**Kick-off: self-driving delivery robot with a six-axis collaborative arm**

Our customer runs its own machining halls and repairs its machines with its own fitters. It lacks people to carry part trays between store and machines and to load parts at night. One robot should do both. We plan 150 a year, at a build cost of about €45,000 each.

**Arm**
- Handles 10 kg, gripper included.
- With the tool face pointing down at 800 to 1,100 mm above the floor, it reaches 1,100 mm from the vehicle's centreline.
- Repeats within ±0.05 mm.
- Tool face to ISO 9409-1-50-4-M6.
- Dust and splash protection IP54, with no cables outside that could snag.
- When a stop cuts motor power, the gripper keeps its part, and the arm sinks no more than 15 mm at full reach.

**Load**
- Four trays of 400 x 300 mm, up to 250 mm high, some with oily parts.
- Two weigh up to 15 kg, and the arm works from them. Two weigh up to 30 kg, and people load them.

**Vehicle**
- At most 1,400 mm long, 800 mm wide and 2,200 mm high when travelling, and 350 kg empty.
- Turns round in a 1.5 m aisle.
- Drives at 1.2 m/s or more, and takes 5% ramps with sharp breaks, fully loaded.
- Runs six hours on a charge at a mean draw of 450 W.
- Charges a 48 V battery at the existing docks, whose two contacts sit 70 and 110 mm above the floor.

**People**
- It works among staff. It must stop for a person in its path, driving either way, and when either end touches something.
- ISO 3691-4 and ISO 10218 apply.

**Repairs**
- The customer's fitters must be able to change a joint, a drive wheel or the battery with hand tools, without sending the robot back.

Processes and suppliers are open.

The designer's answer:

## What the halls ask of the robot

Two cases size the machine. The arm's worst case is 10 kg held at full stretch over the vehicle's side, where the base is narrowest. The drive's worst case is a 5% ramp with every tray full. The pieces add up to about 316 kg, and trays and payload add 100 kg, so about 416 kg climbs. That takes 416 x 9.81 x 0.05 = 204 N, plus about 80 N of rolling drag.

## Where the arm stands

Bolted to the deck, the arm's shoulder would be 443 mm above the floor. With the tool pointing down at 1,100 mm, links of 608 and 566 mm would then reach only about 1,010 mm, which is short of the target. I put the arm on a tower in the middle, with the shoulder at 1,237 mm. The same links now reach 1,254 mm at the lowest table and 1,300 mm at the highest. The surplus covers parking error.

The tower is stepped, which gives two shelves at each end. A lower shelf is 318 mm deep with 319 mm of clear height. An upper one is 438 mm deep and open above, so the arm can work from it.

## Turning in a 1.5 m aisle

Drive wheels at one end would swing the other end through a circle of more than 2 m. Two driven wheels at mid-length, with a caster near each corner, turn the vehicle about its centre within about 1,310 mm. Four mecanum wheels would also do it, but they need twice the drive units to buy and repair.

Each wheel has a bought 400 W servo with a 20:1 gearbox. The ramp asks 284 x 0.09 / 2 = 13 N m per wheel, against 24 N m rated. The top wheel speed of 955°/s gives 1.5 m/s. The motor then turns at 3,180 rpm, above its nominal 3,000 but below its limit of 3,800.

## Grip on ramps, and a tower that does not lean

Six wheels on a ramp break need suspension. Sprung casters would let the tower lean whenever the arm reaches out, so the casters are rigid and the drive wheels are sprung. A 5% break asks 468 x 0.05 / 2 = 12 mm, and the wheels have 13 mm up and 15 mm down. Each carrier slides on two 16 mm rods in a milled aluminium frame. The four rod bores are reamed in one set-up, so the slide does not depend on the weldment.

Two springs of 283 N and the unit's own weight press each tyre down with about 650 N. At 280 kg the casters would lift near 340 N m, so every robot is weighed, and one under 308 kg is ballasted. With 10 kg in hand, that leaves the casters at least 318 x 9.81 - 1,300 = 1,820 N. At their worst swivel angle they stand 220 mm from the centreline, so the far pair lifts near 390 to 400 N m. Holding 10 kg at full side reach takes an estimated 276 N m. The arm controller keeps every move under 300 N m, because 350 would be too near 390 beside staff.

## Six joints from three sizes

A planetary gear with 3 arc minutes of play would let the tool wander 1.1 mm at 1.3 m. I use strain wave gears, 101:1 as mounted, with a 19-bit encoder on each output. One encoder step is 0.016 mm at full reach.

- **Base and shoulder:** 270 N m rated, 430 peak, 180°/s. The payload asks 10 x 9.81 x 1.3 = 128 N m at the shoulder. With the arm's own weight that makes the 276 estimated above, slightly more than the rated torque, so at full stretch the shoulder may hold 10 kg only briefly. At the 1,100 mm that the brief asks for, it is about 276 x 1.1 / 1.3 = 234.
- **Elbow:** 125 N m rated, against an estimated 120. With the tool level and the load centred 100 mm ahead of its face, about 9 N m is added, so at full stretch the elbow may hold that only briefly.
- **Three wrist joints:** 40 N m rated. A load centred 100 mm ahead of the tool face asks 24 N m.

The motors are frameless, of 1,200, 700 and 250 W. The large one must turn at 30 x 101 = 3,030 rpm and is rated at 3,100.

## Holding when the power is cut

A sprung pin drops into a toothed disc on each motor shaft. Six teeth let a joint turn at most 60 / 101 = 0.6°. At full reach that is 13.5 mm from the shoulder, 7.2 from the elbow and 1.3 from the first wrist joint, or up to 22 mm together. More teeth would shorten this, but their narrower gaps would leave the pin less time to drop in. The disc is clamped between friction linings, so a hard catch slips instead of breaking the gear. The shoulder's slips only at 4.4 x 101 = 444 N m, though, which can lift the casters, so the brake that replaces it must slip sooner. The base joint carries no weight. Its softer spring slips at 136 N m, below the 232 N m at which the wheel brakes would let the vehicle twist.

## Housings and links at 150 a year

The cost aim decides here. Die-casting tools for four housings and an elbow would never pay back at 150 to 450 pieces a year, and milling from solid wastes most of the block. The housings are sand cast in A356, and only their seats, collars, cap faces and threads are machined.

The links are aluminium tubes, 108 x 4 and 85 x 3 mm, bonded onto turned ends. The shoulder's peak torque puts about 15 MPa into the upper tube's bored end, so stiffness sets the wall. Radial screws join each joint to the next, and a rubber band covers them. The caps are moulded in ABS, because their lips and screw wells rule out thermoforming.

## Chassis, tower and shelves

The chassis is laser-cut S235 plate, slotted together and welded, so it needs no press tools. The tower is 40 x 40 x 2.5 mm tube under a 15 mm arm plate. The shelves are 8 mm aluminium. With 150 N at its tip, an upper shelf's 324 mm overhang bends by about 1 mm.

## Power, wiring and stops

The battery is a bought 48 V 75 Ah pack. Two 48 V cores and four thin wires run through the hollow joint shafts and plug into each drive board. Only the four thin wires go on through the last shaft to the tool. A tie and a rubber bush keep the twist between them and off the plugs. The gripper runs from a separate 24 V line that stays live when a stop opens the 48 V contactors.

A scanner looks out at each end, through a slot that runs round the sides. A slot across the end alone would leave a blind wedge along each side, where even a slow corner can pin someone. One more scanner on each side watches a vertical plane. Both ends carry a contact edge, and six stop buttons are spread round the robot.

## Building and repairing

Each joint is built and tested on the bench. The chassis takes its casters, drive modules and covers, then the tower, the electrics, the doors, panels and shelves, and last the arm from the foot upward. To change a joint, a fitter opens its cap, cuts the cable tie, unplugs the harness, peels off the bands and removes the radial screws. With the vehicle jacked up, a wheel and its gearmotor come out sideways. The battery slides out behind a hatch, and two screws halt it before it can tip. It weighs 36 kg, so two people lift it out.

## Check against the brief

- **Payload and reach:** met with the tool pointing down; 10 kg at 1,100 mm by estimate, and a reach of 1,254 mm at the worst height. At full stretch, 10 kg slightly exceeds the shoulder's rated torque.
- **Repeatability, IP54:** to be tested.
- **Tool face, inside cables, gripper supply:** met; only the gripper's own short lead runs outside, from a socket beside the tool face.
- **Sinking at a stop:** missed; up to 22 mm against 15, when all three joints drop by a full tooth. Flex and impact come on top and are to be tested. The shoulder needs a sprung friction brake instead of its pin, leaving 7.2 + 1.3 = 8.5 mm if it closes before the motor loses power; it must hold 276 N m, or 285 with the tool level, yet slip before the casters lift near 390, and may need a deeper cap. Whether its friction keeps within that band is to be tested. The model below doesn't have this brake yet, and its release waits for it.
- **Trays:** met in size and load. The arm's paths over the upper trays are to be tested.
- **Size:** met; 1,241 x 716 x 1,939 mm, the width taken over the side scanners' guards.
- **Mass:** met by estimate; the pieces add up to 316 kg of the 350 allowed, and weighing each robot must confirm it.
- **Aisle, speed, ramp:** met; 1,310 mm, 1.5 m/s, and 13 of 24 N m.
- **Running time:** met; 48 x 75 / 450 = 8 h with a new battery, and 48 x 75 x 0.8 / 450 = 6.4 h at 80% health. A 60 Ah pack would save about 7 kg, but it would run 6.4 h when new and only 5.1 h at 80%.
- **Dock:** met; contacts centred at 70 and 110 mm.
- **Stopping for people and on contact, safety standards:** to be tested.
- **Repairs:** met. For a drive wheel the vehicle has to be jacked up, so a hand-pumped toe jack that fits the 28 mm under the chassis, and low support blocks, come with the robot.
- **Cost:** not costed; the parts and labour must be priced against the €45,000 before release. Sand castings, laser-cut plate and shared joint sizes serve it.

I accept these weak spots, save where a test or a change is named:
- With 10 kg at full reach, the base joint swings at about 45°/s, not 180, to keep the casters down.
- The estimated 276 N m at full reach lies only 8% below the arm controller's limit of 300, and the 285 with the tool level only 5%, so both must be measured.
- A triangle beside each drive wheel stays blind to both floor scanners, so turns on the spot must be slow. Stopping for a leg there is to be tested.
- Changing an end scanner means taking off skirts and bay covers, and working through the openings behind them.
- The rubber bands stand water but not oil. That stays open: among oily parts their EPDM must give way to an oil-resistant rubber, such as HNBR, before the IP54 test.

design.py (build123d, millimetres) builds the pieces and their assembly, and ends with product, the parts list, where each made piece names the folder of its shop programs. Its other words: bodies: what moves as one, the first standing still; joins: how the copies of a body hold; joints: a tree, each at 0 in the pose drawn; stops: copies that meet at the end of a range; loops: pins that close a linkage; couples: gears, screws, belts and cables; rolls: how it runs on the floor; springs: their two ends; cables: drawn only; order: each copy with the way it comes from, and how far; show: about six seconds of the product at work; along: threaded on before the wire is fixed; carries: the load of its use; yearly: how many are made in a year; spec: the ratings, loads, sizes and flows of such a product; drives: what moves each axis; tools: tool points with their payload; tolerances: datums, sizes and fits that matter, by piece. Part 1 of 6:

FILE: design.py
"""Mobile cobot: a six-axis arm on the tower of a differential-drive delivery robot."""

import math
from collections import defaultdict
from contextlib import contextmanager
from dataclasses import dataclass
from functools import cache

from build123d import *


# ---------------------------------------------------------------- fasteners
PITCH = {3: 0.5, 4: 0.7, 5: 0.8, 6: 1.0, 8: 1.25, 10: 1.5}
CLEAR = {3: 3.4, 4: 4.5, 5: 5.5, 6: 6.6, 8: 9.0, 10: 11.0}
CAP_HEAD = {3: 5.5, 4: 7, 5: 8.5, 6: 10, 8: 13, 10: 16}
BUTTON_HEAD = {3: 5.7, 4: 7.6, 5: 9.5, 6: 10.5}
KEY = {3: 2.5, 4: 3, 5: 4, 6: 5, 8: 6, 10: 8}
CLINCH = {3: (4.2, 6.3, 1.5), 4: (5.4, 7.9, 2)}  # press nuts: hole, body, height
RIVET_NUT = {4: (6.1, 9), 5: (7.1, 11), 6: (9.1, 13)}  # hole, length
SINK = 2.24  # ISO 10642 head over thread
PANEL_HOLE = 22.3  # IEC 60947-5-1 panel controls
LEAD_IN = 0.5
SLIP = 0.04  # play of a pilot, off the shaft
SPIGOT_PLAY = 0.05  # play of a large spigot, off the spigot
BOND = 0.06  # play of a glued seat
TIGHT = 0.01  # interference of a bearing's ring
REAR_FIT = 0.02  # interference of the locating bearing in its aluminium seat
FLOAT = 0.02  # play of a ring that must slide, and of a close pilot
DRIVE_FIT = 0.04  # interference of a bush, or of a ground seat that carries torque
PIN, PIN_L, PIN_OUT, PIN_HOLE, PIN_SLOT, PIN_INSET = 3, 8, 4, 3.1, 3.05, 3.5  # ISO 2338 pins that clock the arm's parts
SET_SCREW_L = 5  # ISO 4026 M3

# ---------------------------------------------------------------- arm
J2_Z, UPPER_ARM, FOREARM = 1237, 608, 566
UPPER_Y, FOREARM_Y = 192, 38
WRIST_STEP, TOOL_REACH = 126, 113
LEAN = 30
SEAM_SLOPE, CAP_SLOPE, CAP_WALL, CAP_LIP, CAP_DRAFT, CAP_SEAT, CAP_WELL = 18, 3, 2.5, 3, 0.7, 6, 6.2
CAP_CROWN = ((0, 0.997), (0.3, 0.985), (0.6, 0.96), (0.8, 0.92), (0.92, 0.85), (0.98, 0.72), (1, 0.6))  # share of height, of width
LUG_ANGLES, LUG_D, LUG_INSET, LUG_DEPTH, STUB_D = (45, 135, 255), 10, 7.5, 16, 7
BAND_T, BAND_GAP, BAND_GRIP, JOINT_GAP, HEAD_DIP = 2, 0.3, 1, 1, 0.3
GASKET_T, GASKET_GAP, GASKET_W, GASKET_INSET = 1.5, 1, 3.7, 0.3  # the foam is squeezed by a third
BEARING_W, PILOT_H, WEB_T, WAVE_T, PRELOAD_T, TAIL_BEARING_W = 7, 6, 10, 0.5, 2, 4
REGISTER, SEAL_W, SEAL_PLATE_T, SEAL_PLATE_FIT, LIP_GRIP = 1.5, 4, 2.5, 0.08, 0.2
DISC_T, DISC_TEETH, FLAT_DEPTH, CLUTCH_T, LINING_T, BOARD_T = 2, 6, 0.9, 1, 0.8, 1.6
HUB_BODY_L, MOTOR_RING_T, OUTPUT_RING_T, READ_GAP = 5.5, 3, 5, 1
LOWER_POST, BOARD_POST, UPPER_POST, POST_ANGLES = 25, 8, 10, (60, 180, 300)
BRAKE_ANGLE, LEAD_ANGLE, MOTOR_PLUG_ANGLE, READER_ANGLE, SHAFT_PLUG_ANGLE = 225, 112, 132, 270, POST_ANGLES[-1]
SOLENOID_GAP, SOLENOID_EAR, SOLENOID_H = 3, (2.5, 10.5), 10
BUS_PLUG, BUS_POLE_D, BUS_PITCH = (5.5, 14), 2.8, 7  # single-pole plugs, which pass through the hollow shafts
LINK_PLUG, SIGNAL_PLUG, STACKING_PLUG = (3.5, 7, 7), (4, 9, 7), (4, 9, BOARD_POST)
LINK_D, LINK_WIRE, LINK_PITCH, BRAKE_LEAD_D, BEND_RATIO = 2.5, 1, 1.5, 1.6, 3.2
HOLDER_T, HOLDER_L, TIE_W, TIE_T, CABLE_GRIP, CABLE_BUSH_L, CABLE_BUSH_IN = 1.5, 6, 2.5, 1, 0.15, 8, 2
SNAP_T, SNAP_W, SNAP_DEPTH, SNAP_PLAY, SNAP_LAND = 1.2, 2, 0.5, 0.1, 1.5  # snap rings without lugs, on both sides of the rear bearing
PHASE_ANGLES, PAD, PAD_GAP = (103, 161, 203), (20, 10, 2), 1.5  # a gap pad under each half bridge, squeezed by a quarter
SPREADER_ANGLE, SPREADER_FOOT, SPREADER_TOP, SPREADER_SCREWS, SPREADER_T, SPREADER_WELL = PHASE_ANGLES[1], (-37, 37), (-72, 56), (-14, 29), 5, (6, 3.2)


@dataclass(frozen=True)
class Collar:
    """The socket that takes a spigot: radial countersunk screws hold it, and a band hides them."""

    root: float
    seat: float
    bore: float
    length: float
    screw: int
    screw_length: int
    screws: int


@dataclass(frozen=True)
class Deck:
    """The electronics behind a motor."""

    board: float
    post_r: float
    disc_r: float
    lead_r: float
    lead_hole: float
    phase_d: float
    motor_plug: tuple
    pole_pitch: float
    pole_d: float
    rim_r: float  # where the motor's and the brake's leads pass the board's rim
    way_r: float  # where the bus from the branch passes it
    branch_core: float
    shaft_core: float
    plug_r: float

    bend = property(lambda d: BEND_RATIO * max(d.branch_core, LINK_D))
    inlet_r = property(lambda d: math.floor(d.way_r - 2 * d.bend - 0.3))
    run_h = property(lambda d: math.ceil(BUS_PLUG[1] + BEND_RATIO * d.shaft_core))
    holder_r = property(lambda d: d.plug_r / 2)
    saddle_h = property(lambda d: d.run_h - d.shaft_core / 2)
    saddle_w = property(lambda d: 2 * (d.shaft_core - CABLE_GRIP) + LINK_D)
    poles = property(lambda d: (-d.pole_pitch, 0, d.pole_pitch))


@dataclass(frozen=True)
class Size:
    """One size of joint. z runs along its axis from the housing's mouth to the cap, x into the branch."""

    tag: str
    barrel: float
    wall: float
    branch_z: float
    seam: float
    crown: float
    collar: Collar
    # hat-type strain wave gear
    gear: int
    gear_d: float
    gear_l: float
    race_d: float
    flex_d: float
    wave_l: float
    wave_fit: float  # interference of the shaft's h6 seat in the wave generator's H7 bore
    fixed_pcd: float
    output_pcd: float
    fixed_screw: int
    output_screw: int
    output_screws: int
    # frameless motor and shafts
    stator_d: float
    gap_d: float
    stack: float
    winding: float
    sleeve_d: float
    flange_t: float
    shaft_d: float
    shaft_bore: float
    bearing_d: float
    tube_d: float
    tube_bore: float
    tail_bearing_d: float
    groove_d: float  # DIN 471
    clip_t: float
    clutch_d: float
    lining_bore: float
    clutch_spring: tuple  # outside, bore, fitted height
    deck: Deck

    screw = property(lambda s: s.collar.screw)
    screws = property(lambda s: s.collar.screws)
    journal_d = property(lambda s: s.shaft_d + TIGHT)
    wave_d = property(lambda s: s.shaft_d + 2)
    wave_seat_d = property(lambda s: s.wave_d + s.wave_fit)
    seal_d = property(lambda s: s.shaft_d + 5)
    seat_d = property(lambda s: s.gear_d + 2 * SLIP)
    pilot_d = property(lambda s: s.flex_d + 4)
    seat_z = property(lambda s: s.gear_l + s.flange_t)
    ring_z = property(lambda s: s.seat_z + 2 * s.screw + 2)
    head_z = property(lambda s: s.seat_z + 2 * s.screw - s.fixed_screw)
    neck_d = property(lambda s: s.sleeve_d + 2)
    stack_z = property(lambda s: s.gear_l + 2 + s.winding)
    winding_z = property(lambda s: s.stack_z + s.stack + s.winding)
    web_z = property(lambda s: s.winding_z + 2)
    rear_z = property(lambda s: s.web_z + SNAP_LAND + SNAP_T)
    back_z = property(lambda s: s.web_z + WEB_T)
    disc_z = property(lambda s: s.back_z + (SOLENOID_H - DISC_T) / 2)
    clutch_z = property(lambda s: s.disc_z - LINING_T - CLUTCH_T)
    spring_z = property(lambda s: s.disc_z + DISC_T + LINING_T + CLUTCH_T)
    clip_z = property(lambda s: s.spring_z + s.clutch_spring[2] + CLUTCH_T)
    reader_z = property(lambda s: s.back_z + LOWER_POST)
    ring_seat_z = property(lambda s: s.reader_z - READ_GAP - MOTOR_RING_T)
    tail_bearing_z = property(lambda s: s.reader_z + BOARD_T - TAIL_BEARING_W)
    shaft_end = property(lambda s: s.tail_bearing_z - 0.5)
    board_z = property(lambda s: s.reader_z + BOARD_T + BOARD_POST)
    tail_z = property(lambda s: s.board_z + BOARD_T + 1)
    tail_d = property(lambda s: s.tube_d - 1)
    ring_seat_d = property(lambda s: s.tail_bearing_d + 4)
    ring_d = property(lambda s: s.ring_seat_d + 12)
    flat_y = property(lambda s: s.shaft_d / 2 - 1 - FLAT_DEPTH)
    lug_r = property(lambda s: s.barrel / 2 - LUG_INSET)
    spreader_r = property(lambda s: s.deck.board / 2 - 3)
    spreader_h = property(lambda s: s.board_z - PAD_GAP - s.back_z)


LARGE_COLLAR = Collar(root=150, seat=149, bore=136, length=16, screw=5, screw_length=16, screws=12)
TUBE_COLLAR = Collar(root=136, seat=134, bore=121, length=16, screw=5, screw_length=16, screws=12)
MEDIUM_COLLAR = Collar(root=116, seat=114, bore=103, length=13, screw=4, screw_length=12, screws=8)
SMALL_COLLAR = Collar(root=92, seat=90, bore=79, length=10, screw=3, screw_length=10, screws=8)
WIDE_DECK = Deck(board=116, post_r=42, disc_r=35, lead_r=42, lead_hole=8.5, phase_d=3.2, motor_plug=(9, 20, 22), pole_pitch=6, pole_d=2.5,
                 rim_r=62, way_r=62, branch_core=4, shaft_core=4, plug_r=51)
MIDDLE_DECK = Deck(board=96, post_r=32, disc_r=27, lead_r=33, lead_hole=7, phase_d=2.4, motor_plug=(7, 14, 16), pole_pitch=4.2, pole_d=1.9,
                   rim_r=51.5, way_r=51.5, branch_core=3.2, shaft_core=2.4, plug_r=42)
SLIM_DECK = Deck(board=80, post_r=28, disc_r=21, lead_r=25, lead_hole=5.5, phase_d=1.6, motor_plug=(6, 13, 14), pole_pitch=3.5, pole_d=1.6,
                 rim_r=41.3, way_r=38.5, branch_core=2.4, shaft_core=2.4, plug_r=35.5)
LARGE = Size("L", barrel=152, wall=5, branch_z=92, seam=52, crown=86, collar=LARGE_COLLAR,
             gear=32, gear_d=142, gear_l=42, race_d=116, flex_d=81, wave_l=16, wave_fit=0.05, fixed_pcd=132, output_pcd=100, fixed_screw=50, output_screw=25, output_screws=12,
             stator_d=100, gap_d=62, stack=28, winding=6, sleeve_d=108, flange_t=6,
             shaft_d=30, shaft_bore=23, bearing_d=42, tube_d=21, tube_bore=17, tail_bearing_d=27, groove_d=26.6, clip_t=1.5,
             clutch_d=56, lining_bore=40, clutch_spring=(40, 30, 4.5), deck=WIDE_DECK)
MEDIUM = Size("M", barrel=118, wall=4, branch_z=78, seam=43, crown=71, collar=MEDIUM_COLLAR,
              gear=25, gear_d=110, gear_l=34, race_d=90, flex_d=63, wave_l=13, wave_fit=DRIVE_FIT, fixed_pcd=102, output_pcd=77, fixed_screw=40, output_screw=20, output_screws=16,
              stator_d=78, gap_d=48, stack=22, winding=5, sleeve_d=85, flange_t=5,
              shaft_d=25, shaft_bore=19, bearing_d=37, tube_d=18, tube_bore=14, tail_bearing_d=23, groove_d=22, clip_t=1.2,
              clutch_d=42, lining_bore=28, clutch_spring=(30, 24, 4), deck=MIDDLE_DECK)
SMALL = Size("S", barrel=94, wall=4, branch_z=60, seam=37, crown=74, collar=SMALL_COLLAR,
             gear=17, gear_d=80, gear_l=27, race_d=65, flex_d=43, wave_l=11, wave_fit=DRIVE_FIT, fixed_pcd=74, output_pcd=54, fixed_screw=30, output_screw=16, output_screws=8,
             stator_d=58, gap_d=35, stack=16, winding=4, sleeve_d=64, flange_t=4,
             shaft_d=20, shaft_bore=14.5, bearing_d=32, tube_d=13, tube_bore=10, tail_bearing_d=18, groove_d=17, clip_t=1.2,
             clutch_d=30, lining_bore=20, clutch_spring=(25, 19, 3), deck=SLIM_DECK)
SIZES = (LARGE, MEDIUM, SMALL)
COOLED = (LARGE, MEDIUM)  # a wrist's board loses 2 W and needs no heat spreader


@dataclass(frozen=True)
class Tee:
    """A joint's housing: its barrel, and the collar that starts reach along the branch."""

    size: Size
    collar: Collar
    reach: float
    blend: float


BASE_TEE = Tee(LARGE, LARGE_COLLAR, UPPER_Y - LARGE.branch_z - LARGE_COLLAR.length, 7)
SHOULDER_TEE = Tee(LARGE, TUBE_COLLAR, 89, 11)
ELBOW_TEE = Tee(MEDIUM, MEDIUM_COLLAR, 65, 5)
WRIST_TEE = Tee(SMALL, SMALL_COLLAR, WRIST_STEP - SMALL.branch_z - SMALL_COLLAR.length, 8)
BEND_R, BEND_WALL = 60, 4
BEND_OUT, BEND_IN = 67, UPPER_Y - FOREARM_Y - MEDIUM.branch_z - MEDIUM_COLLAR.length  # the elbow's legs


@dataclass(frozen=True)
class TubeEnd:
    """The fitting between a collar and a link's tube."""

    collar: Collar
    tube: float
    wall: float
    neck: float
    bore: float


UPPER_TUBE, FOREARM_TUBE, TUBE_LAP = (108, 4), (85, 3), 30
TUBE_SKIM, GLUE_LINE = 0.5, 0.1  # the tubes' ends are bored for the bond
SHOULDER_END = TubeEnd(TUBE_COLLAR, *UPPER_TUBE, neck=7, bore=88)
UPPER_END = TubeEnd(MEDIUM_COLLAR, *UPPER_TUBE, neck=5, bore=76)
ELBOW_END = TubeEnd(MEDIUM_COLLAR, *FOREARM_TUBE, neck=7, bore=70)
WRIST_END = TubeEnd(SMALL_COLLAR, *FOREARM_TUBE, neck=4, bore=56)
UPPER_TUBE_AT = SHOULDER_TEE.reach + TUBE_COLLAR.length + SHOULDER_END.neck
UPPER_TUBE_L = UPPER_ARM - ELBOW_TEE.reach - MEDIUM_COLLAR.length - UPPER_END.neck - UPPER_TUBE_AT
FOREARM_TUBE_AT = BEND_OUT + MEDIUM_COLLAR.length + ELBOW_END.neck
FOREARM_TUBE_L = FOREARM - WRIST_TEE.reach - SMALL_COLLAR.length - WRIST_END.neck - FOREARM_TUBE_AT

TOOL_D, TOOL_ROOM, TOOL_WEB, TOOL_L, LIGHT_L, LIGHT_PLAY, LIGHT_BORE, TOOL_RIM = 93, 73, 20, 27, 6, 0.5, 85, 5
TOOL_FACE = TOOL_REACH - SMALL.branch_z - SMALL_COLLAR.length
TOOL_SPIGOT, TOOL_SPIGOT_L, TOOL_LEAD_R, TOOL_BOARD_D, TOOL_PAD_R, TOOL_POST_R, TOOL_BORE = 60, 2, 33.5, 62, 28.4, 25, 20
ISO_RIM, ISO_PCD, ISO_RECESS, ISO_DEPTH, ISO_PIN = 63, 50, 31.5, 6, 6  # ISO 9409-1-50-4-M6
TOOL_BUTTONS, TOOL_SOCKETS, TOOL_CONTROL_Z, TOOL_RIM_PCD = (180, 310), (50, 90), 11, 79
BUTTON_PITCH, SOCKET_PITCH, TOOL_CONTROL_L = 0.75, 0.5, 9  # M8 x 0.75 buttons, and IEC 61076-2-104 sockets with M8 x 0.5 bodies
SPOT_D, SPOT_DEPTH, TOOL_LOOP = 15, 0.8, 14
SPOT_R = TOOL_D / 2 - SPOT_DEPTH
TOOL_PAD_PITCH = 1.6
TWO_PADS, FOUR_PADS = ([TOOL_PAD_PITCH * (k - (n - 1) / 2) for k in range(n)] for n in (2, 4))  # for the tool board's leads, pad 1 first

FOOT_Z, FOOT_D, FOOT_RIM, FOOT_BORE, FOOT_PCD, FOOT_PAD, FOOT_POCKET = 1083, 214, 4, 120, 180, 7, 24
FOOT_H = J2_Z - LARGE.branch_z - LARGE_COLLAR.length - FOOT_Z
FOOT_SPIGOT, FOOT_SPIGOT_L, DOWEL, DOWEL_L = 130, 4, 6, 16
DOWEL_ROOM = (DOWEL + 0.1, DOWEL_L / 2 + 1)  # the blind hole that shuts a dowel's free end in
RISER_D, RISER_SHOULDER, RISER_TOP, RISER_CONE = 295, 279, 218, 20
RISER_ROOM, RISER_ROOF, RISER_PCD = 230, 20, 258

# ---------------------------------------------------------------- vehicle
HALF_W, CORNER_X, END_X, END_Y, BOW_X = 300, 540, 596, 242, 621  # the plan: cut corners, bowed ends
CORNER_R, BOW_R, SEAM_X, SEAM = 8, 2200, 503, 1
SHEET_T, SKIN_T, FASCIA_T, BEND_RADIUS = 2, 1.5, 1, 2
FLOOR_Z, FLOOR_T, DECK_Z, DECK_T = 28, 5, 206, 5
FLOOR_TOP, DECK_TOP = FLOOR_Z + FLOOR_T, DECK_Z + DECK_T
WAIST_Y, WAIST_X, HIP_X = 272, 368, 415
SLOT_Z, SLOT_T, SLOT_X, SLOT_APEX = 147, 3, 262, 28
SLOT_TOP, COVER_TOP = SLOT_Z + SLOT_T, DECK_Z - SEAM
WEB_Y, PLATE_T, BULKHEAD_X, BULKHEAD_Y, WEB_X = 120, 5, 254, 215, 560
BRIDGE_X, BRIDGE_Y, BRIDGE_Z, BRIDGE_T, BRIDGE_CORNERS = 372, 282, 100, 8, (25, 48)
PILLAR_D, SLOT_POST_D, LUG = 25, 16, (30, 24, 5)
COVER_POST_X, COVER_POST_W, COVER_SCREW_Z, CORNER_SCREW_X, CORNER_LUG_H = 105, 20, (70, 110), (495, 515), 15
WHEEL_R, WHEEL_Y, WHEEL_W, HUB_Y, HUB_T, HUB_PCD, HUB_PILOT = 90, 240, 43, 250, 8, 42, 24
CARRIER_Y, CARRIER_T, CARRIER_HALF, WING_X, WING_DROP, WING_TOP = 196, 36, 48, 106, 32, 18
GUIDE_X, GUIDE_D, GUIDE_L, ROD_PLAY, BUSH_PLAY, BUSH_D, GUIDE_Y = 88, 16, 170, 0.03, 0.05, 20, CARRIER_Y + CARRIER_T / 2
FRAME_X, FRAME_LEG, FRAME_TOE, FRAME_FOOT, FRAME_TOP, FRAME_BOSS, FRAME_SCREW = 136, 20, 72, 10, DECK_Z - 2, 12, 9
GEAR_PILOT, GEAR_BOLT, GEAR_FLANGE, GEAR_L, MOTOR_SIDE, MOTOR_L = 80, 37, 10, 60, 60, 120
BUMP, DROOP = 13, WHEEL_R - WING_DROP - FLOOR_TOP - FRAME_FOOT
SPRING_D, SPRING_WIRE, SPRING_L, SPRING_FREE, SPRING_COILS = 25, 3.2, 82, 126, 16  # 6.4 N/mm, 283 N as fitted
CASTER_X, CASTER_Y, CASTER_R, CASTER_TRAIL, CASTER_BOLT, CASTER_PLATE_T, CASTER_WELL = 450, 238, 35, 18, (40, 30), 4, 124
RIB_X, RIB_Y, RIB_WINDOW = (CASTER_X - 68, CASTER_X + 68), 260, (160, 36)  # a rib on each side of the casters' wells
CAP_PROFILE, CAP_TOP, CAP_BOTTOM, CAP_T, CAP_EAR = ((122, 0), (106, 19), (73, 27)), 114, 65, 3, (128, 52)
CAP_EAR_OUTLINE, EAR_H, EAR_SLOPE, EAR_T, EAR_WELL, ARCH_R = ((97, 4), (148, 38), (133, 72), (66, 66)), 12, 20, 4, 9.6, 94
EDGE_Z, EDGE_H, EDGE_T, EDGE_SCREW_X, EDGE_SCREW_Z = 25, 21, 12, (430, 446), 40
LIGHT_H, LIGHT_T, LIGHT_X, LIGHT_Y = 12, 6, 522, 210
POST_LIGHT_Z, POST_LIGHT_W, POST_LIGHT_RETURN = 56, 10, 35
CONTACT_Z, CONTACT_X, CONTACT_BLOCK, CONTACT_BAR, CONTACT_STEP, CONTACT_BOLT = 90, 596, (96, 68, 14), (86, 20, 6), 20, 36
CONTACT_TERMINAL, CONTACT_RECESS, CONTACT_WELL = 15, 4, (10.5, 6)
TERMINAL_D, TERMINAL_COLLAR, CABLE_LUG_T, CABLE_LUG_REACH, CABLE_LUG_L = 8, (12, 3), 1, 10, 10
SCANNER_X, SCANNER_SIDE, SCANNER_L, SCANNER_HEAD, SCANNER_BOLT, SIDE_SCANNER_Z = 538, 60, 42, (50, 40), 24, 910
SLOT_SCANNER_Z = SLOT_TOP + 4 + SCANNER_HEAD[1]
HANGER_HALF, HANGER_FOOT = 36, 24
GUARD_W, GUARD_OUT, GUARD_Z, GUARD_TOP, GUARD_FOOT_T, GUARD_T, GUARD_SCREW_X = 70, 58, 866, 951, 8, 4, 26
TUBE, TUBE_WALL, TUBE_R = 40, 2.5, 5
LOWER_X, UPPER_X, DOOR_Y, DOOR_RETURN = 276, 160, HALF_W - FASCIA_T, 11
MID_Z, MID_T, ARM_PLATE_Z, ARM_PLATE_T = 697, 5, 990, 15
MID_TOP, TOWER_TOP = MID_Z + MID_T, ARM_PLATE_Z + ARM_PLATE_T
POST_Y = DOOR_Y - SHEET_T - TUBE / 2
POST_INSIDE = POST_Y - TUBE / 2
LOWER_POST_X, UPPER_POST_X = LOWER_X - SHEET_T - TUBE / 2, UPPER_X - SHEET_T - TUBE / 2
HINGE_D, HINGE_L, HINGE_PIN, HINGE_OUT, DOOR_SWING, LOCK_TURN = 6, 20, 3, 1.2, 100, 90
STAY_EYE, STAY_PIN, STAY_W, STAY_T, STAY_PLAY, STAY_LUG, STAY_BOSS = 80, 140, 18, 3, 0.3, (70, 20, 9), (16, 12)  # eye and pin: from the hinge
PIVOT_D, PIVOT_L, PIVOT_HEAD, PIVOT_THREAD = 7, 4, (11, 2.7), 7  # DIN 923 M5 x 4
LOWER_HINGE_Z, UPPER_HINGE_Z = (415, 630), (745, 925)
HINGE_TAIL = math.sqrt(2) * (TUBE_R + HINGE_OUT) - TUBE_R
SILL_TOP, RACK_Z, RACK_T, RACK_Y = DECK_TOP + TUBE, 496, 6, 240
SHELF_Z, SHELF_T, MAT_T, MAT_INSET, SHELF_X, SHELF_R = 373, 8, 1.5, 2, 600, 85
SHELF_HOLE, BAY_LAP, BAY_WINDOW, BAY_Y = 6.5, 9, (165, 130), HALF_W - SKIN_T - SHEET_T
LOWER_SHELF_X, UPPER_SHELF_X = LOWER_X + 2, UPPER_X + 2
SKIRT_Z, SKIRT_TOP, FASCIA_Z = 222, 352, 252
END_PANEL_Y, LOWER_SCREW_Z, UPPER_SCREW_Z, PANEL_NOTCH = 286, (425, 635), (728, 972), (56, 13)
LOCK_POST_SCREWS = ((-280, 937), (-266, 937))
SIDE_SKIRT = ((LOWER_SHELF_X, SHELF_Z - SEAM), (312, SKIRT_TOP), (SEAM_X - SEAM, SKIRT_TOP), (SEAM_X - SEAM, SKIRT_Z),
              (HIP_X, SKIRT_Z), (335, FASCIA_Z), (LOWER_SHELF_X, FASCIA_Z))
LOWER_FASCIA = ((LOWER_X - 3, FASCIA_Z), (LOWER_X - 3, 381), (186, 431), (141, MID_Z - SEAM))
UPPER_FASCIA = ((140, MID_TOP + SEAM), (103, 925), (140, TOWER_TOP - SEAM))
HATCH_X, HATCH_Z, HATCH_TOP, NAMEPLATE, NAMEPLATE_Z, LATCH_Z = 155, 246, 505, (110, 50), 405, 305
BATTERY_X, BATTERY_Y, BATTERY_H, BATTERY_TAB, BATTERY_RAIL_Y = 115, (-190, 260), 235, 4, -135
BATTERY_PLUG, BATTERY_SOCKET, BATTERY_PLUG_X, BATTERY_PLUG_Z = (50, 44, 22), (36, 24, 15), 86, {"main": 420, "charge": 330}
CHARGE_SOCKET_D, CHARGE_KEY = 28, (5, 3)  # round and keyed, so that neither plug enters the other's socket
BATTERY_Z = SILL_TOP + SHEET_T
RUNNER_X, RUNNER_H, BATTERY_PULL, HOLD_DOWN, TRAY_X, TRAY_MOUTH = 126, 8, 200, (15, 5), 133, POST_Y + 15
PULL_STOP_Y = 275
BARREL_L, LOCK_L, LOCK_PLUG_D, LONG_CAM, SHORT_CAM = 32, HALF_W - POST_INSIDE, 16, 80, 38
ANTENNA, ANTENNA_AT, ANTENNA_HOLE = (46, 8), (545, 130), 7
BASE_CONTROL_Z, BASE_STOP_X, BASE_BUTTON_X, BASE_BUTTON_PITCH = 87, 326, -273, 32
TOWER_CONTROL_Z, TOWER_STOP_X, TOWER_PITCH, KEY_Z = 600, -155, 60, 300
WELL_RIM, WELL_D, WELL_BORE, WELL_DEPTH, WELL_FLOOR = 72, 68, 64, 14, 3  # the tower's stop buttons lie in wells
LOWER_LOCK, UPPER_LOCK, ISOLATOR, GROMMET, GROMMET_D = (152, 545), (88, 852), (228, 655), (70, 200), 40


def four(x, y):
    return [(x, y), (-x, y), (-x, -y), (x, -y)]


def pair(x, y):
    return [(x, y), (x, -y)]


def across(x, y):
    return [(x, y), (-x, y)]


PILLARS = four(FRAME_X + 20, GUIDE_Y) + four(322, 70)
FRAME_SCREWS = [at for dy in (-FRAME_SCREW, FRAME_SCREW) for at in four(FRAME_X - FRAME_LEG / 2, GUIDE_Y + dy)]
SLOT_POSTS = pair(545, 215) + pair(CASTER_X, 258)
SHELF_SCREW_X, SHELF_LUG_Y, SHELF_LUG_CLIP = (330, 450), BAY_Y - PLATE_T - LUG[1] / 2, 10
LOWER_SHELF_SCREWS = [at for x in SHELF_SCREW_X for at in pair(x, SHELF_LUG_Y)]
UPPER_SHELF_SCREWS = [(x, y) for x in (182, 258) for y in (-220, -75, 75, 220)]
COVER_STOPS = four(130, WAIST_Y - SHEET_T - SEAM - LUG[1] / 2)
END_LUG_Y, DECK_HOLE, DECK_HOLE_D, DUCT, DUCT_R, EDGE_LEAD_Y = 170, (296, 160), 30, (200, 44, 150), 15, 70
SKIRT_SCREWS = [(297, 340), (482, 340), (482, 233)]
BAY_SCREW = (297, 233)  # in the dark wedge of the bay cover, under its skirt
HATCH_SCREWS = across(135, 280) + across(135, 480)
NAMEPLATE_SCREWS = [(x, NAMEPLATE_Z + z) for x, z in four(NAMEPLATE[0] / 2 - 7, NAMEPLATE[1] / 2 - 7)]
TOP_SCREWS = four(146, 235) + four(146, 90) + [(146, 157), (146, 188)]
GUARD_SCREWS = across(GUARD_SCREW_X, GUARD_Z + GUARD_FOOT_T / 2)
HANGER_SCREWS = pair(0, HANGER_HALF + HANGER_FOOT - 8)
BATTERY_SCREWS, RACK_SCREWS = across(80, POST_Y), four(LOWER_POST_X, 200)
SCANNER_SCREWS = [(SCANNER_BOLT, SCANNER_BOLT), (-SCANNER_BOLT, -SCANNER_BOLT)]
NEAR_BUTTONS = [BASE_BUTTON_X + k * BASE_BUTTON_PITCH for k in range(4)]


@dataclass(frozen=True)
class Unit:
    """A bought electrical unit on two ears."""

    size: tuple
    spots: tuple
    finned: bool = False

    ears = property(lambda u: [(0, side * (u.size[1] / 2 + 8)) for side in (1, -1)])
    screws = property(lambda u: [(x + dx, y + dy) for x, y in u.spots for dx, dy in u.ears])


EAR_PLATE = 3
CONTROLLER = Unit((173, 252, 67), ((0, 0),), True)
WHEEL_DRIVE = Unit((80, 130, 42), ((115, 0), (-115, 0)), True)
RESISTOR = Unit((40, 70, 30), ((-300, 0),), True)
COMPUTER = Unit((130, 150, 55), ((95, -125),), True)
SAFETY = Unit((130, 110, 70), ((-90, -130),))
CONVERTER = Unit((60, 110, 40), ((125, 125),), True)
CONTACTOR = Unit((50, 56, 62), ((-45, 150), (-125, 150)))
FUSE = Unit((36, 90, 36), ((40, 150),))
BUSBAR = Unit((110, 36, 36), ((-105, 30),))
PRECHARGE = Unit((40, 50, 30), ((-15, 40),))
SWITCH = Unit((50, 60, 30), ((55, 30),))
RELEASE = Unit((36, 50, 36), ((-200, 150),))
LINK_FUSE = Unit((24, 50, 30), ((180, 140),))
RACK_UNITS = {"Navigation computer": COMPUTER, "Safety controller": SAFETY, "DC converter": CONVERTER, "Contactor": CONTACTOR, "Main fuse": FUSE,
              "Busbar": BUSBAR, "Precharge unit": PRECHARGE, "Ethernet switch": SWITCH, "Brake release relay": RELEASE, "Link fuse": LINK_FUSE}

# ---------------------------------------------------------------- features
LOW, HIGH = (Align.CENTER, Align.CENTER, Align.MIN), (Align.CENTER, Align.CENTER, Align.MAX)
HALF_TURN, FLIP = Rot(0, 0, 180), Rot(180, 0, 0)
BOTH = (Pos(), HALF_TURN)


def sin(angle):
    return math.sin(math.radians(angle))


def cos(angle):
    return math.cos(math.radians(angle))


def tan(angle):
    return math.tan(math.radians(angle))


def polar(r, angle, z=0):
    return (r * cos(angle), r * sin(angle), z)


def facing(origin, z, x):
    return Plane(origin, x_dir=x, z_dir=z).location


def side(y):
    """Where a flat piece stands on the near side, its back y from the middle."""
    return Plane.XZ.offset(y).location


def end(x):
    """Where a flat piece stands across the +x end, its back x from the middle."""
    return Plane.YZ.offset(x).location


def spots(points, z=0, turn=Pos()):
    return [Pos(x, y, z) * turn for x, y in points]


def bolt_circle(count, pcd, z, turn=Pos(), start=0):
    return [Pos(polar(pcd / 2, start + 360 * k / count, z)) * turn for k in range(count)]


def radial(angles, r, z):
    return [Rot(0, 0, a) * Pos(r, 0, z) * Rot(0, 90, 0) for a in angles]


def collar_screws(c, r):
    """Radial places round a collar or spigot whose shoulder is z = 0."""
    return radial([360 * (k + 0.5) / c.screws for k in range(c.screws)], r, c.length / 2 - JOINT_GAP / 2)


def spigot_pin(c):
    """Where the pin that clocks a spigot leaves it, the collar's shoulder being z = 0."""
    return radial([0], c.bore / 2, c.length - JOINT_GAP - PIN_INSET)[0]


def turned(profile, mode=Mode.ADD):
    """Revolves (radius, z) corners about z."""
    revolve(Face(Wire.make_polygon([(r, 0, z) for r, z in profile])), Axis.Z, mode=mode)


def ring(outside, bore, z0, z1, mode=Mode.ADD):
    turned([(bore / 2, z0), (outside / 2, z0), (outside / 2, z1), (bore / 2, z1)], mode)


def drilled(places, d, depth, above=0):
    with Locations(*[at * Pos(0, 0, above) for at in places]):
        Cylinder(d / 2, depth + above, align=HIGH, mode=Mode.SUBTRACT)


def tapped(places, m, depth, above=0):
    """Blind threads, drilled three pitches deeper."""
    drilled(places, m, depth, above)
    drilled(places, m - PITCH[m], depth + 3 * PITCH[m])


def countersunk(places, m, depth, above=1):
    mouth = SINK * m / 2 + above
    drilled(places, CLEAR[m], depth)
    with Locations(*[at * Pos(0, 0, above) for at in places]):
        Cone(1, mouth, mouth - 1, align=HIGH, mode=Mode.SUBTRACT)


def holes(points, d):
    with Locations(*points):
        Circle(d / 2, mode=Mode.SUBTRACT)


def windows(points, width, height, r=6):
    with Locations(*points):
        RectangleRounded(width, height, r, mode=Mode.SUBTRACT)


def block(x, y, z, mode=Mode.ADD):
    """A box between the given (from, to) on each axis."""
    with Locations([(sum(x) / 2, sum(y) / 2, sum(z) / 2)]):
        Box(abs(x[1] - x[0]), abs(y[1] - y[0]), abs(z[1] - z[0]), mode=mode)


def wide(half):
    return (-half, half)


@dataclass(frozen=True)
class Fold:
    """A line of straights and arcs: its corners, and the radius at each inner one."""

    corners: tuple
    radii: tuple

    def turns(self):
        ways = [(Vector(b) - Vector(a)).normalized() for a, b in zip(self.corners, self.corners[1:])]
        return ways, [math.degrees(math.atan2(a.cross(b).Z, a.dot(b))) for a, b in zip(ways, ways[1:])]

    def inset(self, by):
        """The same line, so far to its left."""
        ways, turns = self.turns()
        lefts = [Vector(-w.Y, w.X) for w in ways]
        shifts = [lefts[0], *((a + b) / (1 + a.dot(b)) for a, b in zip(lefts, lefts[1:])), lefts[-1]]
        corners = [Vector(c) + s * by for c, s in zip(self.corners, shifts)]
        return Fold(tuple((c.X, c.Y) for c in corners), tuple(r - by * math.copysign(1, t) for r, t in zip(self.radii, turns)))

    def edges(self):
        ways, turns = self.turns()
        here, edges = Vector(self.corners[0]), []
        for corner, before, after, turn, r in zip(self.corners[1:], ways, ways[1:], turns, self.radii):
            a, b = Vector(corner) - before * r * tan(abs(turn) / 2), Vector(corner) + after * r * tan(abs(turn) / 2)
            edges += [Edge.make_line(here, a), Edge.make_tangent_arc(a, before, b)]
            here = b
        return [*edges, Edge.make_line(here, self.corners[-1])]

    def closed(self, *back):
        """The face inside the line, closed through further corners."""
        points = [self.corners[-1], *back, self.corners[0]]
        return Face(Wire([*self.edges(), *(Edge.make_line(a, b) for a, b in zip(points, points[1:]))]))

    def strip(self, t):
        """The section of a sheet that lies on the line's left."""
        inner = self.inset(t)
        return Face(Wire([*self.edges(), *inner.edges(), *(Edge.make_line(self.corners[k], inner.corners[k]) for k in (0, -1))]))


def wall(fold, t, z0, z1):
    extrude(Pos(0, 0, z0) * fold.strip(t), z1 - z0, dir=(0, 0, 1))


def plan(from_x, inset=0):
    """The outline of the +x end."""
    corners = ((from_x, -HALF_W), (CORNER_X, -HALF_W), (END_X, -END_Y), (BOW_X, 0), (END_X, END_Y), (CORNER_X, HALF_W), (from_x, HALF_W))
    return Fold(corners, (CORNER_R, CORNER_R, BOW_R, CORNER_R, CORNER_R)).inset(inset)


def on_corner(inset, z, far=False):
    """The middle of a cut corner at the +x end, z outward and y up."""
    sign = 1 if far else -1
    along = Vector(END_X - CORNER_X, sign * (END_Y - HALF_W)).normalized()
    out = Vector(-sign * along.Y, sign * along.X)
    return facing(Vector((CORNER_X + END_X) / 2, sign * (HALF_W + END_Y) / 2, z) - out * inset, out, -sign * along)


def bow_x(y, inset):
    """How far out the bowed end lies at y."""
    centre = BOW_X - BOW_R * math.hypot(1, (BOW_X - END_X) / END_Y)
    return centre + math.sqrt((BOW_R - inset) ** 2 - y * y)


END_LUGS = pair(round(bow_x(END_LUG_Y + LUG[0] / 2, FASCIA_T + SHEET_T) - LUG[1] / 2, 1), END_LUG_Y)
OUTSIDE_R = BEND_RADIUS + SHEET_T
END_COVER, SHELF_WALL, END_SKIRT = plan(SEAM_X + SEAM, FASCIA_T), plan(SEAM_X + SEAM, SKIN_T), plan(SEAM_X + SEAM)
SIDE_COVER = Fold(((-SEAM_X, -DOOR_Y), (-HIP_X, -DOOR_Y), (-WAIST_X, -WAIST_Y), (WAIST_X, -WAIST_Y), (HIP_X, -DOOR_Y), (SEAM_X, -DOOR_Y)),
                  (OUTSIDE_R, BEND_RADIUS, BEND_RADIUS, OUTSIDE_R))
SLOT_WALL = Fold(((SLOT_X + 2, 4 - WAIST_Y), (SEAM_X, -SLOT_APEX), (SEAM_X, SLOT_APEX), (SLOT_X + 2, WAIST_Y - 4)), (OUTSIDE_R, OUTSIDE_R))
TRAY = Fold(((-TRAY_X, TUBE), (-TRAY_X, 0), (TRAY_X, 0), (TRAY_X, TUBE)), (OUTSIDE_R, OUTSIDE_R))
HANGER_H = SLOT_SCANNER_Z + SCANNER_L - DECK_TOP
HANGER = Fold(((-HANGER_HALF - HANGER_FOOT, 0), (-HANGER_HALF, 0), (-HANGER_HALF, HANGER_H), (HANGER_HALF, HANGER_H), (HANGER_HALF, 0), (HANGER_HALF + HANGER_FOOT, 0)),
              (OUTSIDE_R, BEND_RADIUS, BEND_RADIUS, OUTSIDE_R))


def hinge_axis(x):
    """At the corner of the door's -x post."""
    return (SHEET_T - x - HINGE_OUT, SHEET_T - DOOR_Y - HINGE_OUT)


def door_fold(x):
    """Flat from the hinges on, with a return that laps the post on the lock's side."""
    return Fold(((hinge_axis(x)[0] + HINGE_TAIL, -DOOR_Y), (x + SEAM, -DOOR_Y), (x + SEAM, DOOR_RETURN - DOOR_Y)), (OUTSIDE_R,))


# ---------------------------------------------------------------- arm: housings, caps and links
def seam_plane(s, lift=0):
    return Plane((0, 0, s.branch_z + s.seam + lift), x_dir=(cos(SEAM_SLOPE), 0, sin(SEAM_SLOPE)), z_dir=(-sin(SEAM_SLOPE), 0, cos(SEAM_SLOPE)))


def seam_face(s):
    """The housing's face, a gasket below the cap's."""
    return seam_plane(s, -GASKET_GAP / cos(SEAM_SLOPE))


def branch(tee):
    """The shoulder of a housing's collar, z outward."""
    return facing((tee.reach, 0, tee.size.branch_z), (1, 0, 0), (0, 0, 1))


def lug_seats(s):
    """The spot faces of the cap's screws."""
    places = [polar(s.lug_r, a) for a in LUG_ANGLES]
    return [Pos(x, y, round(s.branch_z + s.seam + x * tan(SEAM_SLOPE) - 3)) for x, y, _ in places]


def tee_skin(tee, z0, z1, reach):
    """The barrel and its branch, blended."""
    s = tee.size
    with BuildPart() as skin:
        with Locations(Pos(0, 0, z0) * HALF_TURN):
            Cylinder(s.barrel / 2, z1 - z0, align=LOW)
        with Locations(Pos(0, 0, s.branch_z) * Rot(0, 90, 0)):
            Cylinder(tee.collar.root / 2, reach + 20, align=LOW)
        fillet([e for e in skin.edges() if e.geom_type not in (GeomType.LINE, GeomType.CIRCLE)], tee.blend)
        split(bisect_by=Plane.YZ.offset(reach), keep=Keep.BOTTOM)
    return skin.part


def tee_room(tee, top, reach):
    """The cored room behind the gear's seat and in the branch, less the cap's lugs."""
    s = tee.size
    with BuildPart() as barrel:
        with Locations(Pos(0, 0, s.ring_z) * HALF_TURN):
            Cylinder(s.barrel / 2 - s.wall, top - s.ring_z, align=LOW)
        fillet(barrel.edges().sort_by(Axis.Z)[0], 2)
    with BuildPart() as room:
        with Locations(Pos(0, 0, s.branch_z) * Rot(0, 90, 0)):
            Cylinder(tee.collar.bore / 2 - 3, reach, align=LOW)
        ring(s.barrel, 0, 0, s.ring_z, Mode.SUBTRACT)
        add(barrel.part)
        with Locations(*[at * Pos(0, 0, 7) for at in lug_seats(s)]):
            Cylinder(LUG_D / 2, LUG_DEPTH + 4, align=HIGH, mode=Mode.SUBTRACT)
    return room.part


def pin_slot(c):
    """The notch in a collar's tip that takes the spigot's pin; the band covers it."""
    return Pos((c.bore + c.seat) / 4, 0, c.length - JOINT_GAP - PIN_INSET - PIN) * Box((c.seat - c.bore) / 2 + 2, PIN_SLOT, c.length, align=LOW, mode=Mode.PRIVATE)


@cache
def collar_ring(c):
    """A collar on its shoulder z = 0."""
    tip = c.length - JOINT_GAP
    with BuildPart() as collar:
        turned([(c.bore / 2, 0), (c.seat / 2, 0), (c.seat / 2, tip), (c.bore / 2 + LEAD_IN, tip), (c.bore / 2, tip - LEAD_IN)])
        countersunk(collar_screws(c, c.seat / 2 - HEAD_DIP), c.screw, (c.seat - c.bore) / 2 + 1)
        add(pin_slot(c), mode=Mode.SUBTRACT)
    return collar.part


def casing_pin(s):
    """Between two of the gear's screws, on the housing's shoulder."""
    return Pos(polar(s.fixed_pcd / 2, 180 + 180 / s.screws, s.seat_z))


def make_housing(tee):
    s, top = tee.size, tee.size.branch_z + tee.size.crown + 20
    with BuildPart() as housing:
        add(tee_skin(tee, 0, top, tee.reach))
        add(tee_room(tee, top, tee.reach + 1), mode=Mode.SUBTRACT)
        split(bisect_by=seam_face(s), keep=Keep.BOTTOM)
        # seat of the gear and the motor casing
        turned([(0, 0), (s.seat_d / 2 + LEAD_IN, 0), (s.seat_d / 2, LEAD_IN), (s.seat_d / 2, s.seat_z),
                (s.neck_d / 2, s.seat_z), (s.neck_d / 2, s.ring_z), (0, s.ring_z)], Mode.SUBTRACT)
        drilled(bolt_circle(s.screws, s.fixed_pcd, s.seat_z, FLIP), s.screw, s.ring_z - s.seat_z)
        drilled([casing_pin(s) * FLIP], PIN_HOLE, PIN_OUT + 1)
        add(branch(tee) * collar_ring(tee.collar))
        drilled(lug_seats(s), STUB_D, 0, above=8)
        tapped(lug_seats(s), 3, 7.5)
    return housing.part


def cap_dome(s, inset, drop):
    """The cap's crown: it rises from the slanted seam to a nearly level top."""
    sections = []
    for rise, width in CAP_CROWN:
        slope = (1 - rise) * tan(SEAM_SLOPE) + rise * tan(CAP_SLOPE)
        z = s.branch_z + (1 - rise) * (s.seam - drop) + rise * (s.crown - inset)
        r = width * (s.barrel / 2 - inset)
        sections.append(Plane((0, 0, z), x_dir=(1, 0, slope), z_dir=(-slope, 0, 1)) * Wire([Edge.make_ellipse(r * math.hypot(1, slope), r)]))
    return Solid.make_loft(sections)


def cap_lip(s):
    with BuildPart() as lip:
        ring(s.barrel + 1, s.barrel - 3, s.branch_z, s.branch_z + s.crown + 10)
        split(bisect_by=seam_plane(s, CAP_LIP), keep=Keep.BOTTOM)
    return lip.part


def cap_wells(s):
    """The screws' heads lie at the bottom of these."""
    return [at * Pos(0, 0, CAP_SEAT) * Solid.make_cone(CAP_WELL / 2, CAP_WELL / 2 + s.crown * tan(CAP_DRAFT), s.crown) for at in lug_seats(s)]


def make_cap(s):
    with BuildPart() as room:
        add(cap_dome(s, CAP_WALL, 2))
        for at, angle in zip(lug_seats(s), LUG_ANGLES):
            with BuildSketch(at * Rot(0, 0, angle) * Pos(LUG_D / 2, 0, -10)):
                SlotCenterToCenter(LUG_D, LUG_D)
            extrude(amount=s.crown, taper=-CAP_DRAFT, mode=Mode.SUBTRACT)
    with BuildPart() as cap:
        add(cap_dome(s, 0, 1))
        add(room.part, mode=Mode.SUBTRACT)
        add(cap_lip(s))
        split(bisect_by=seam_plane(s), keep=Keep.TOP)
        with Locations(*lug_seats(s)):
            Cone(STUB_D / 2 - 0.3, STUB_D / 2 - 0.2, 5, align=LOW)
        drilled(lug_seats(s), CLEAR[3], 1, above=8)
        add(cap_wells(s), mode=Mode.SUBTRACT)
    return cap.part


def seam_oval(r):
    """The slanted section of a barrel, in twelve arcs."""
    rim = [(r * cos(a) / cos(SEAM_SLOPE), r * sin(a)) for a in range(0, 361, 15)]
    return Face(Wire([Edge.make_three_point_arc(*rim[k: k + 3]) for k in range(0, 24, 2)]))


def make_cap_gasket(s):
    with BuildPart() as gasket:
        with BuildSketch():
            add(seam_oval(s.barrel / 2 - GASKET_INSET))
            add(seam_oval(s.barrel / 2 - GASKET_INSET - GASKET_W), mode=Mode.SUBTRACT)
        extrude(amount=GASKET_T)
    return gasket.part


def elbow_bend(d, start=0, sweep=90):
    """A solid quarter bend from the +y leg to the +x leg."""
    axis = Axis((BEND_R, BEND_R, 0), (0, 0, 1))
    return Solid.revolve((Plane((0, BEND_R, 0), x_dir=(1, 0, 0), z_dir=(0, 1, 0)) * Face(Wire.make_circle(d / 2))).rotate(axis, start), sweep, axis)


ELBOW_LEGS = (facing((BEND_OUT, 0, 0), (1, 0, 0), (0, -1, 0)), facing((0, BEND_IN, 0), (0, 1, 0), (1, 0, 0)))


def elbow_body(d, beyond):
    with BuildPart() as body:
        add(elbow_bend(d))
        for leg, reach in zip(ELBOW_LEGS, (BEND_OUT, BEND_IN)):
            with Locations(leg * Pos(0, 0, beyond)):
                Cylinder(d / 2, reach + beyond - BEND_R, align=HIGH)
    return body.part


def elbow_room(beyond):
    with BuildPart() as room:
        add(elbow_body(MEDIUM_COLLAR.bore - 6, beyond))
        add(elbow_bend(MEDIUM_COLLAR.root - 2 * BEND_WALL, 4, 82))
    return room.part


def make_elbow():
    with BuildPart() as elbow:
        add(elbow_body(MEDIUM_COLLAR.root, 0))
        add(elbow_room(1), mode=Mode.SUBTRACT)
        for leg in ELBOW_LEGS:
            add(leg * collar_ring(MEDIUM_COLLAR))
    return elbow.part


def make_band(c):
    """An endless rubber ring, 2 mm under size, that is stretched over a collar and covers its screws."""
    with BuildPart() as band:
        ring(c.seat + 2 * BAND_T, c.seat - 2 * BAND_GRIP, 0, c.length - BAND_GAP)
    return band.part


def spigot_threads(c, shoulder):
    """The threads for a collar's screws and the hole of its pin, in a spigot that ends at z = shoulder."""
    grip = c.screw_length - (c.seat - c.bore) / 2 + HEAD_DIP
    tapped([Pos(0, 0, shoulder) * at for at in collar_screws(c, c.bore / 2)], c.screw, math.ceil(grip + PITCH[c.screw]), above=1)
    drilled([Pos(0, 0, shoulder) * spigot_pin(c)], PIN, PIN_L - PIN_OUT, above=1)


def tube_end_profile(e):
    c = e.collar
    spigot, lap, root = (c.bore - SPIGOT_PLAY) / 2, e.tube / 2 - e.wall + TUBE_SKIM - GLUE_LINE, c.length + e.neck
    return [(e.bore / 2, 0), (spigot - LEAD_IN, 0), (spigot, LEAD_IN), (spigot, c.length), (c.seat / 2 + BAND_T, c.length), (c.seat / 2 + BAND_T, c.length + 2),
            (e.tube / 2, root), (lap, root), (lap, root + TUBE_LAP - 1), (lap - 1, root + TUBE_LAP),
            (lap - 3.5, root + TUBE_LAP), (lap - 3.5, root), (e.bore / 2, c.length)]


def make_tube_end(e):
    with BuildPart() as fitting:
        turned(tube_end_profile(e))
        spigot_threads(e.collar, 0)
    return fitting.part


def link_tube_profile(section, length):
    r, bore, seat, lap = section[0] / 2, section[0] / 2 - section[1], section[0] / 2 - section[1] + TUBE_SKIM, TUBE_LAP + 1
    half = [(seat + LEAD_IN, 0), (seat, LEAD_IN), (seat, lap), (bore, lap + TUBE_SKIM)]
    return [(r, 0), *half, *[(x, length - z) for x, z in reversed(half)], (r, length)]


def make_link_tube(section, length):
    with BuildPart() as tube:
        turned(link_tube_profile(section, length))
    return tube.part


FOOT_BOLTS = bolt_circle(4, FOOT_PCD, FOOT_PAD, start=45)
RISER_H = FOOT_Z - TOWER_TOP

RISER_BOLTS = bolt_circle(6, RISER_PCD, 0, FLIP, start=30)
FOOT_DOWEL = Pos(FOOT_PCD / 2, 0, 0)
RISER_DOWELS = [Pos(polar(RISER_PCD / 2, angle)) for angle in (0, 120)]


def socket_profile(c, z):
    """Corners of a turned collar on the shoulder z, from outside to inside."""
    tip = z + c.length - JOINT_GAP
    return [(c.seat / 2, z), (c.seat / 2, tip), (c.bore / 2 + LEAD_IN, tip), (c.bore / 2, tip - LEAD_IN), (c.bore / 2, z)]


def socket_screws(c, z):
    countersunk([Pos(0, 0, z) * at for at in collar_screws(c, c.seat / 2 - HEAD_DIP)], c.screw, (c.seat - c.bore) / 2 + 1)


def foot_profile():
    spigot = (FOOT_SPIGOT - SPIGOT_PLAY) / 2
    return [(FOOT_BORE / 2, -FOOT_SPIGOT_L), (spigot - LEAD_IN, -FOOT_SPIGOT_L), (spigot, LEAD_IN - FOOT_SPIGOT_L),
            (spigot, 0), (FOOT_D / 2, 0), (FOOT_D / 2, FOOT_RIM),
            (LARGE.barrel / 2 + 1, FOOT_H), *socket_profile(LARGE_COLLAR, FOOT_H), (FOOT_BORE / 2, FOOT_H)]


def make_foot():
    with BuildPart() as foot:
        turned(foot_profile())
        with BuildSketch(Plane.XY.offset(FOOT_PAD)):
            with PolarLocations(FOOT_PCD / 2 + FOOT_POCKET / 2, 4, start_angle=45):
                SlotCenterToCenter(FOOT_POCKET, FOOT_POCKET)
        extrude(amount=FOOT_H, mode=Mode.SUBTRACT)
        drilled(FOOT_BOLTS, CLEAR[8], FOOT_PAD)
        drilled([FOOT_DOWEL * FLIP], *DOWEL_ROOM)
        socket_screws(LARGE_COLLAR, FOOT_H)
        add(Pos(0, 0, FOOT_H) * pin_slot(LARGE_COLLAR), mode=Mode.SUBTRACT)
    return foot.part


def riser_profile():
    return [(RISER_ROOM / 2, 0), (RISER_D / 2, 0), (RISER_D / 2, 3), (RISER_SHOULDER / 2, RISER_H - RISER_CONE),
            (RISER_TOP / 2, RISER_H), (FOOT_SPIGOT / 2 + LEAD_IN, RISER_H),
            (FOOT_SPIGOT / 2, RISER_H - LEAD_IN), (FOOT_SPIGOT / 2, RISER_H - RISER_ROOF),
            (RISER_ROOM / 2 - 8, RISER_H - RISER_ROOF), (RISER_ROOM / 2, RISER_H - RISER_ROOF - 8)]


def make_riser():
    with BuildPart() as riser:
        turned(riser_profile())
        tapped(RISER_BOLTS, 10, 23)
        drilled([Pos(0, 0, RISER_H - FOOT_PAD) * at for at in FOOT_BOLTS], 8, RISER_ROOF)
        drilled([Pos(0, 0, RISER_H) * FOOT_DOWEL] + [at * FLIP for at in RISER_DOWELS], DOWEL, DOWEL_L / 2)
    return riser.part


TOOL_SCREWS = bolt_circle(4, ISO_PCD - 4, TOOL_WEB, FLIP, start=22.5)
TOOL_POSTS = bolt_circle(2, 2 * TOOL_POST_R, TOOL_WEB, FLIP, start=67.5)
TOOL_RIM_SCREWS = bolt_circle(6, TOOL_RIM_PCD, TOOL_L + LIGHT_L + TOOL_RIM - HEAD_DIP)
TOOL_RIM_THREADS = bolt_circle(6, TOOL_RIM_PCD, TOOL_L)
TOOL_LEAD_ANGLE = 160
TOOL_PIN = Pos(polar(ISO_PCD / 2 - 2, -22.5, TOOL_L - TOOL_SPIGOT_L))
TOOL_PIN_IN, TOOL_PIN_ROOM = 2.5, 6  # blind holes in housing and flange shut the pin in


def tool_housing_profile():
    collar = [(r, -z) for r, z in socket_profile(SMALL_COLLAR, 0)][::-1]
    return [(TOOL_BORE / 2, TOOL_WEB), (TOOL_ROOM / 2, TOOL_WEB), (TOOL_ROOM / 2, 0), *collar, (TOOL_D / 2, 0),
            (TOOL_D / 2, TOOL_L), (TOOL_SPIGOT / 2 + LEAD_IN, TOOL_L),
            (TOOL_SPIGOT / 2, TOOL_L - LEAD_IN), (TOOL_SPIGOT / 2, TOOL_L - TOOL_SPIGOT_L), (TOOL_BORE / 2, TOOL_L - TOOL_SPIGOT_L)]


def make_tool_housing():
    c = SMALL_COLLAR
    with BuildPart() as housing:
        turned(tool_housing_profile())
        # the countersinks run out in the shoulder, under the band
        countersunk([FLIP * at for at in collar_screws(c, c.seat / 2 - HEAD_DIP)], c.screw, (c.seat - c.bore) / 2 + 1, above=1 + HEAD_DIP)
        add(FLIP * pin_slot(c), mode=Mode.SUBTRACT)
        drilled(TOOL_SCREWS, CLEAR[5], TOOL_L - TOOL_WEB)
        drilled([TOOL_PIN], PIN, TOOL_PIN_IN)
        drilled(TOOL_POSTS, 3, TOOL_L - TOOL_WEB)
        drilled([Pos(polar(TOOL_LEAD_R, TOOL_LEAD_ANGLE, TOOL_L))], 4.5, TOOL_L - TOOL_WEB)
        tapped(TOOL_RIM_THREADS, 3, 6.5)
        seats = radial(TOOL_BUTTONS + TOOL_SOCKETS, SPOT_R, TOOL_CONTROL_Z)
        drilled(seats, SPOT_D, 0, above=SPOT_DEPTH + 1)
        drilled(seats, 8, TOOL_CONTROL_L + 1)
    return housing.part
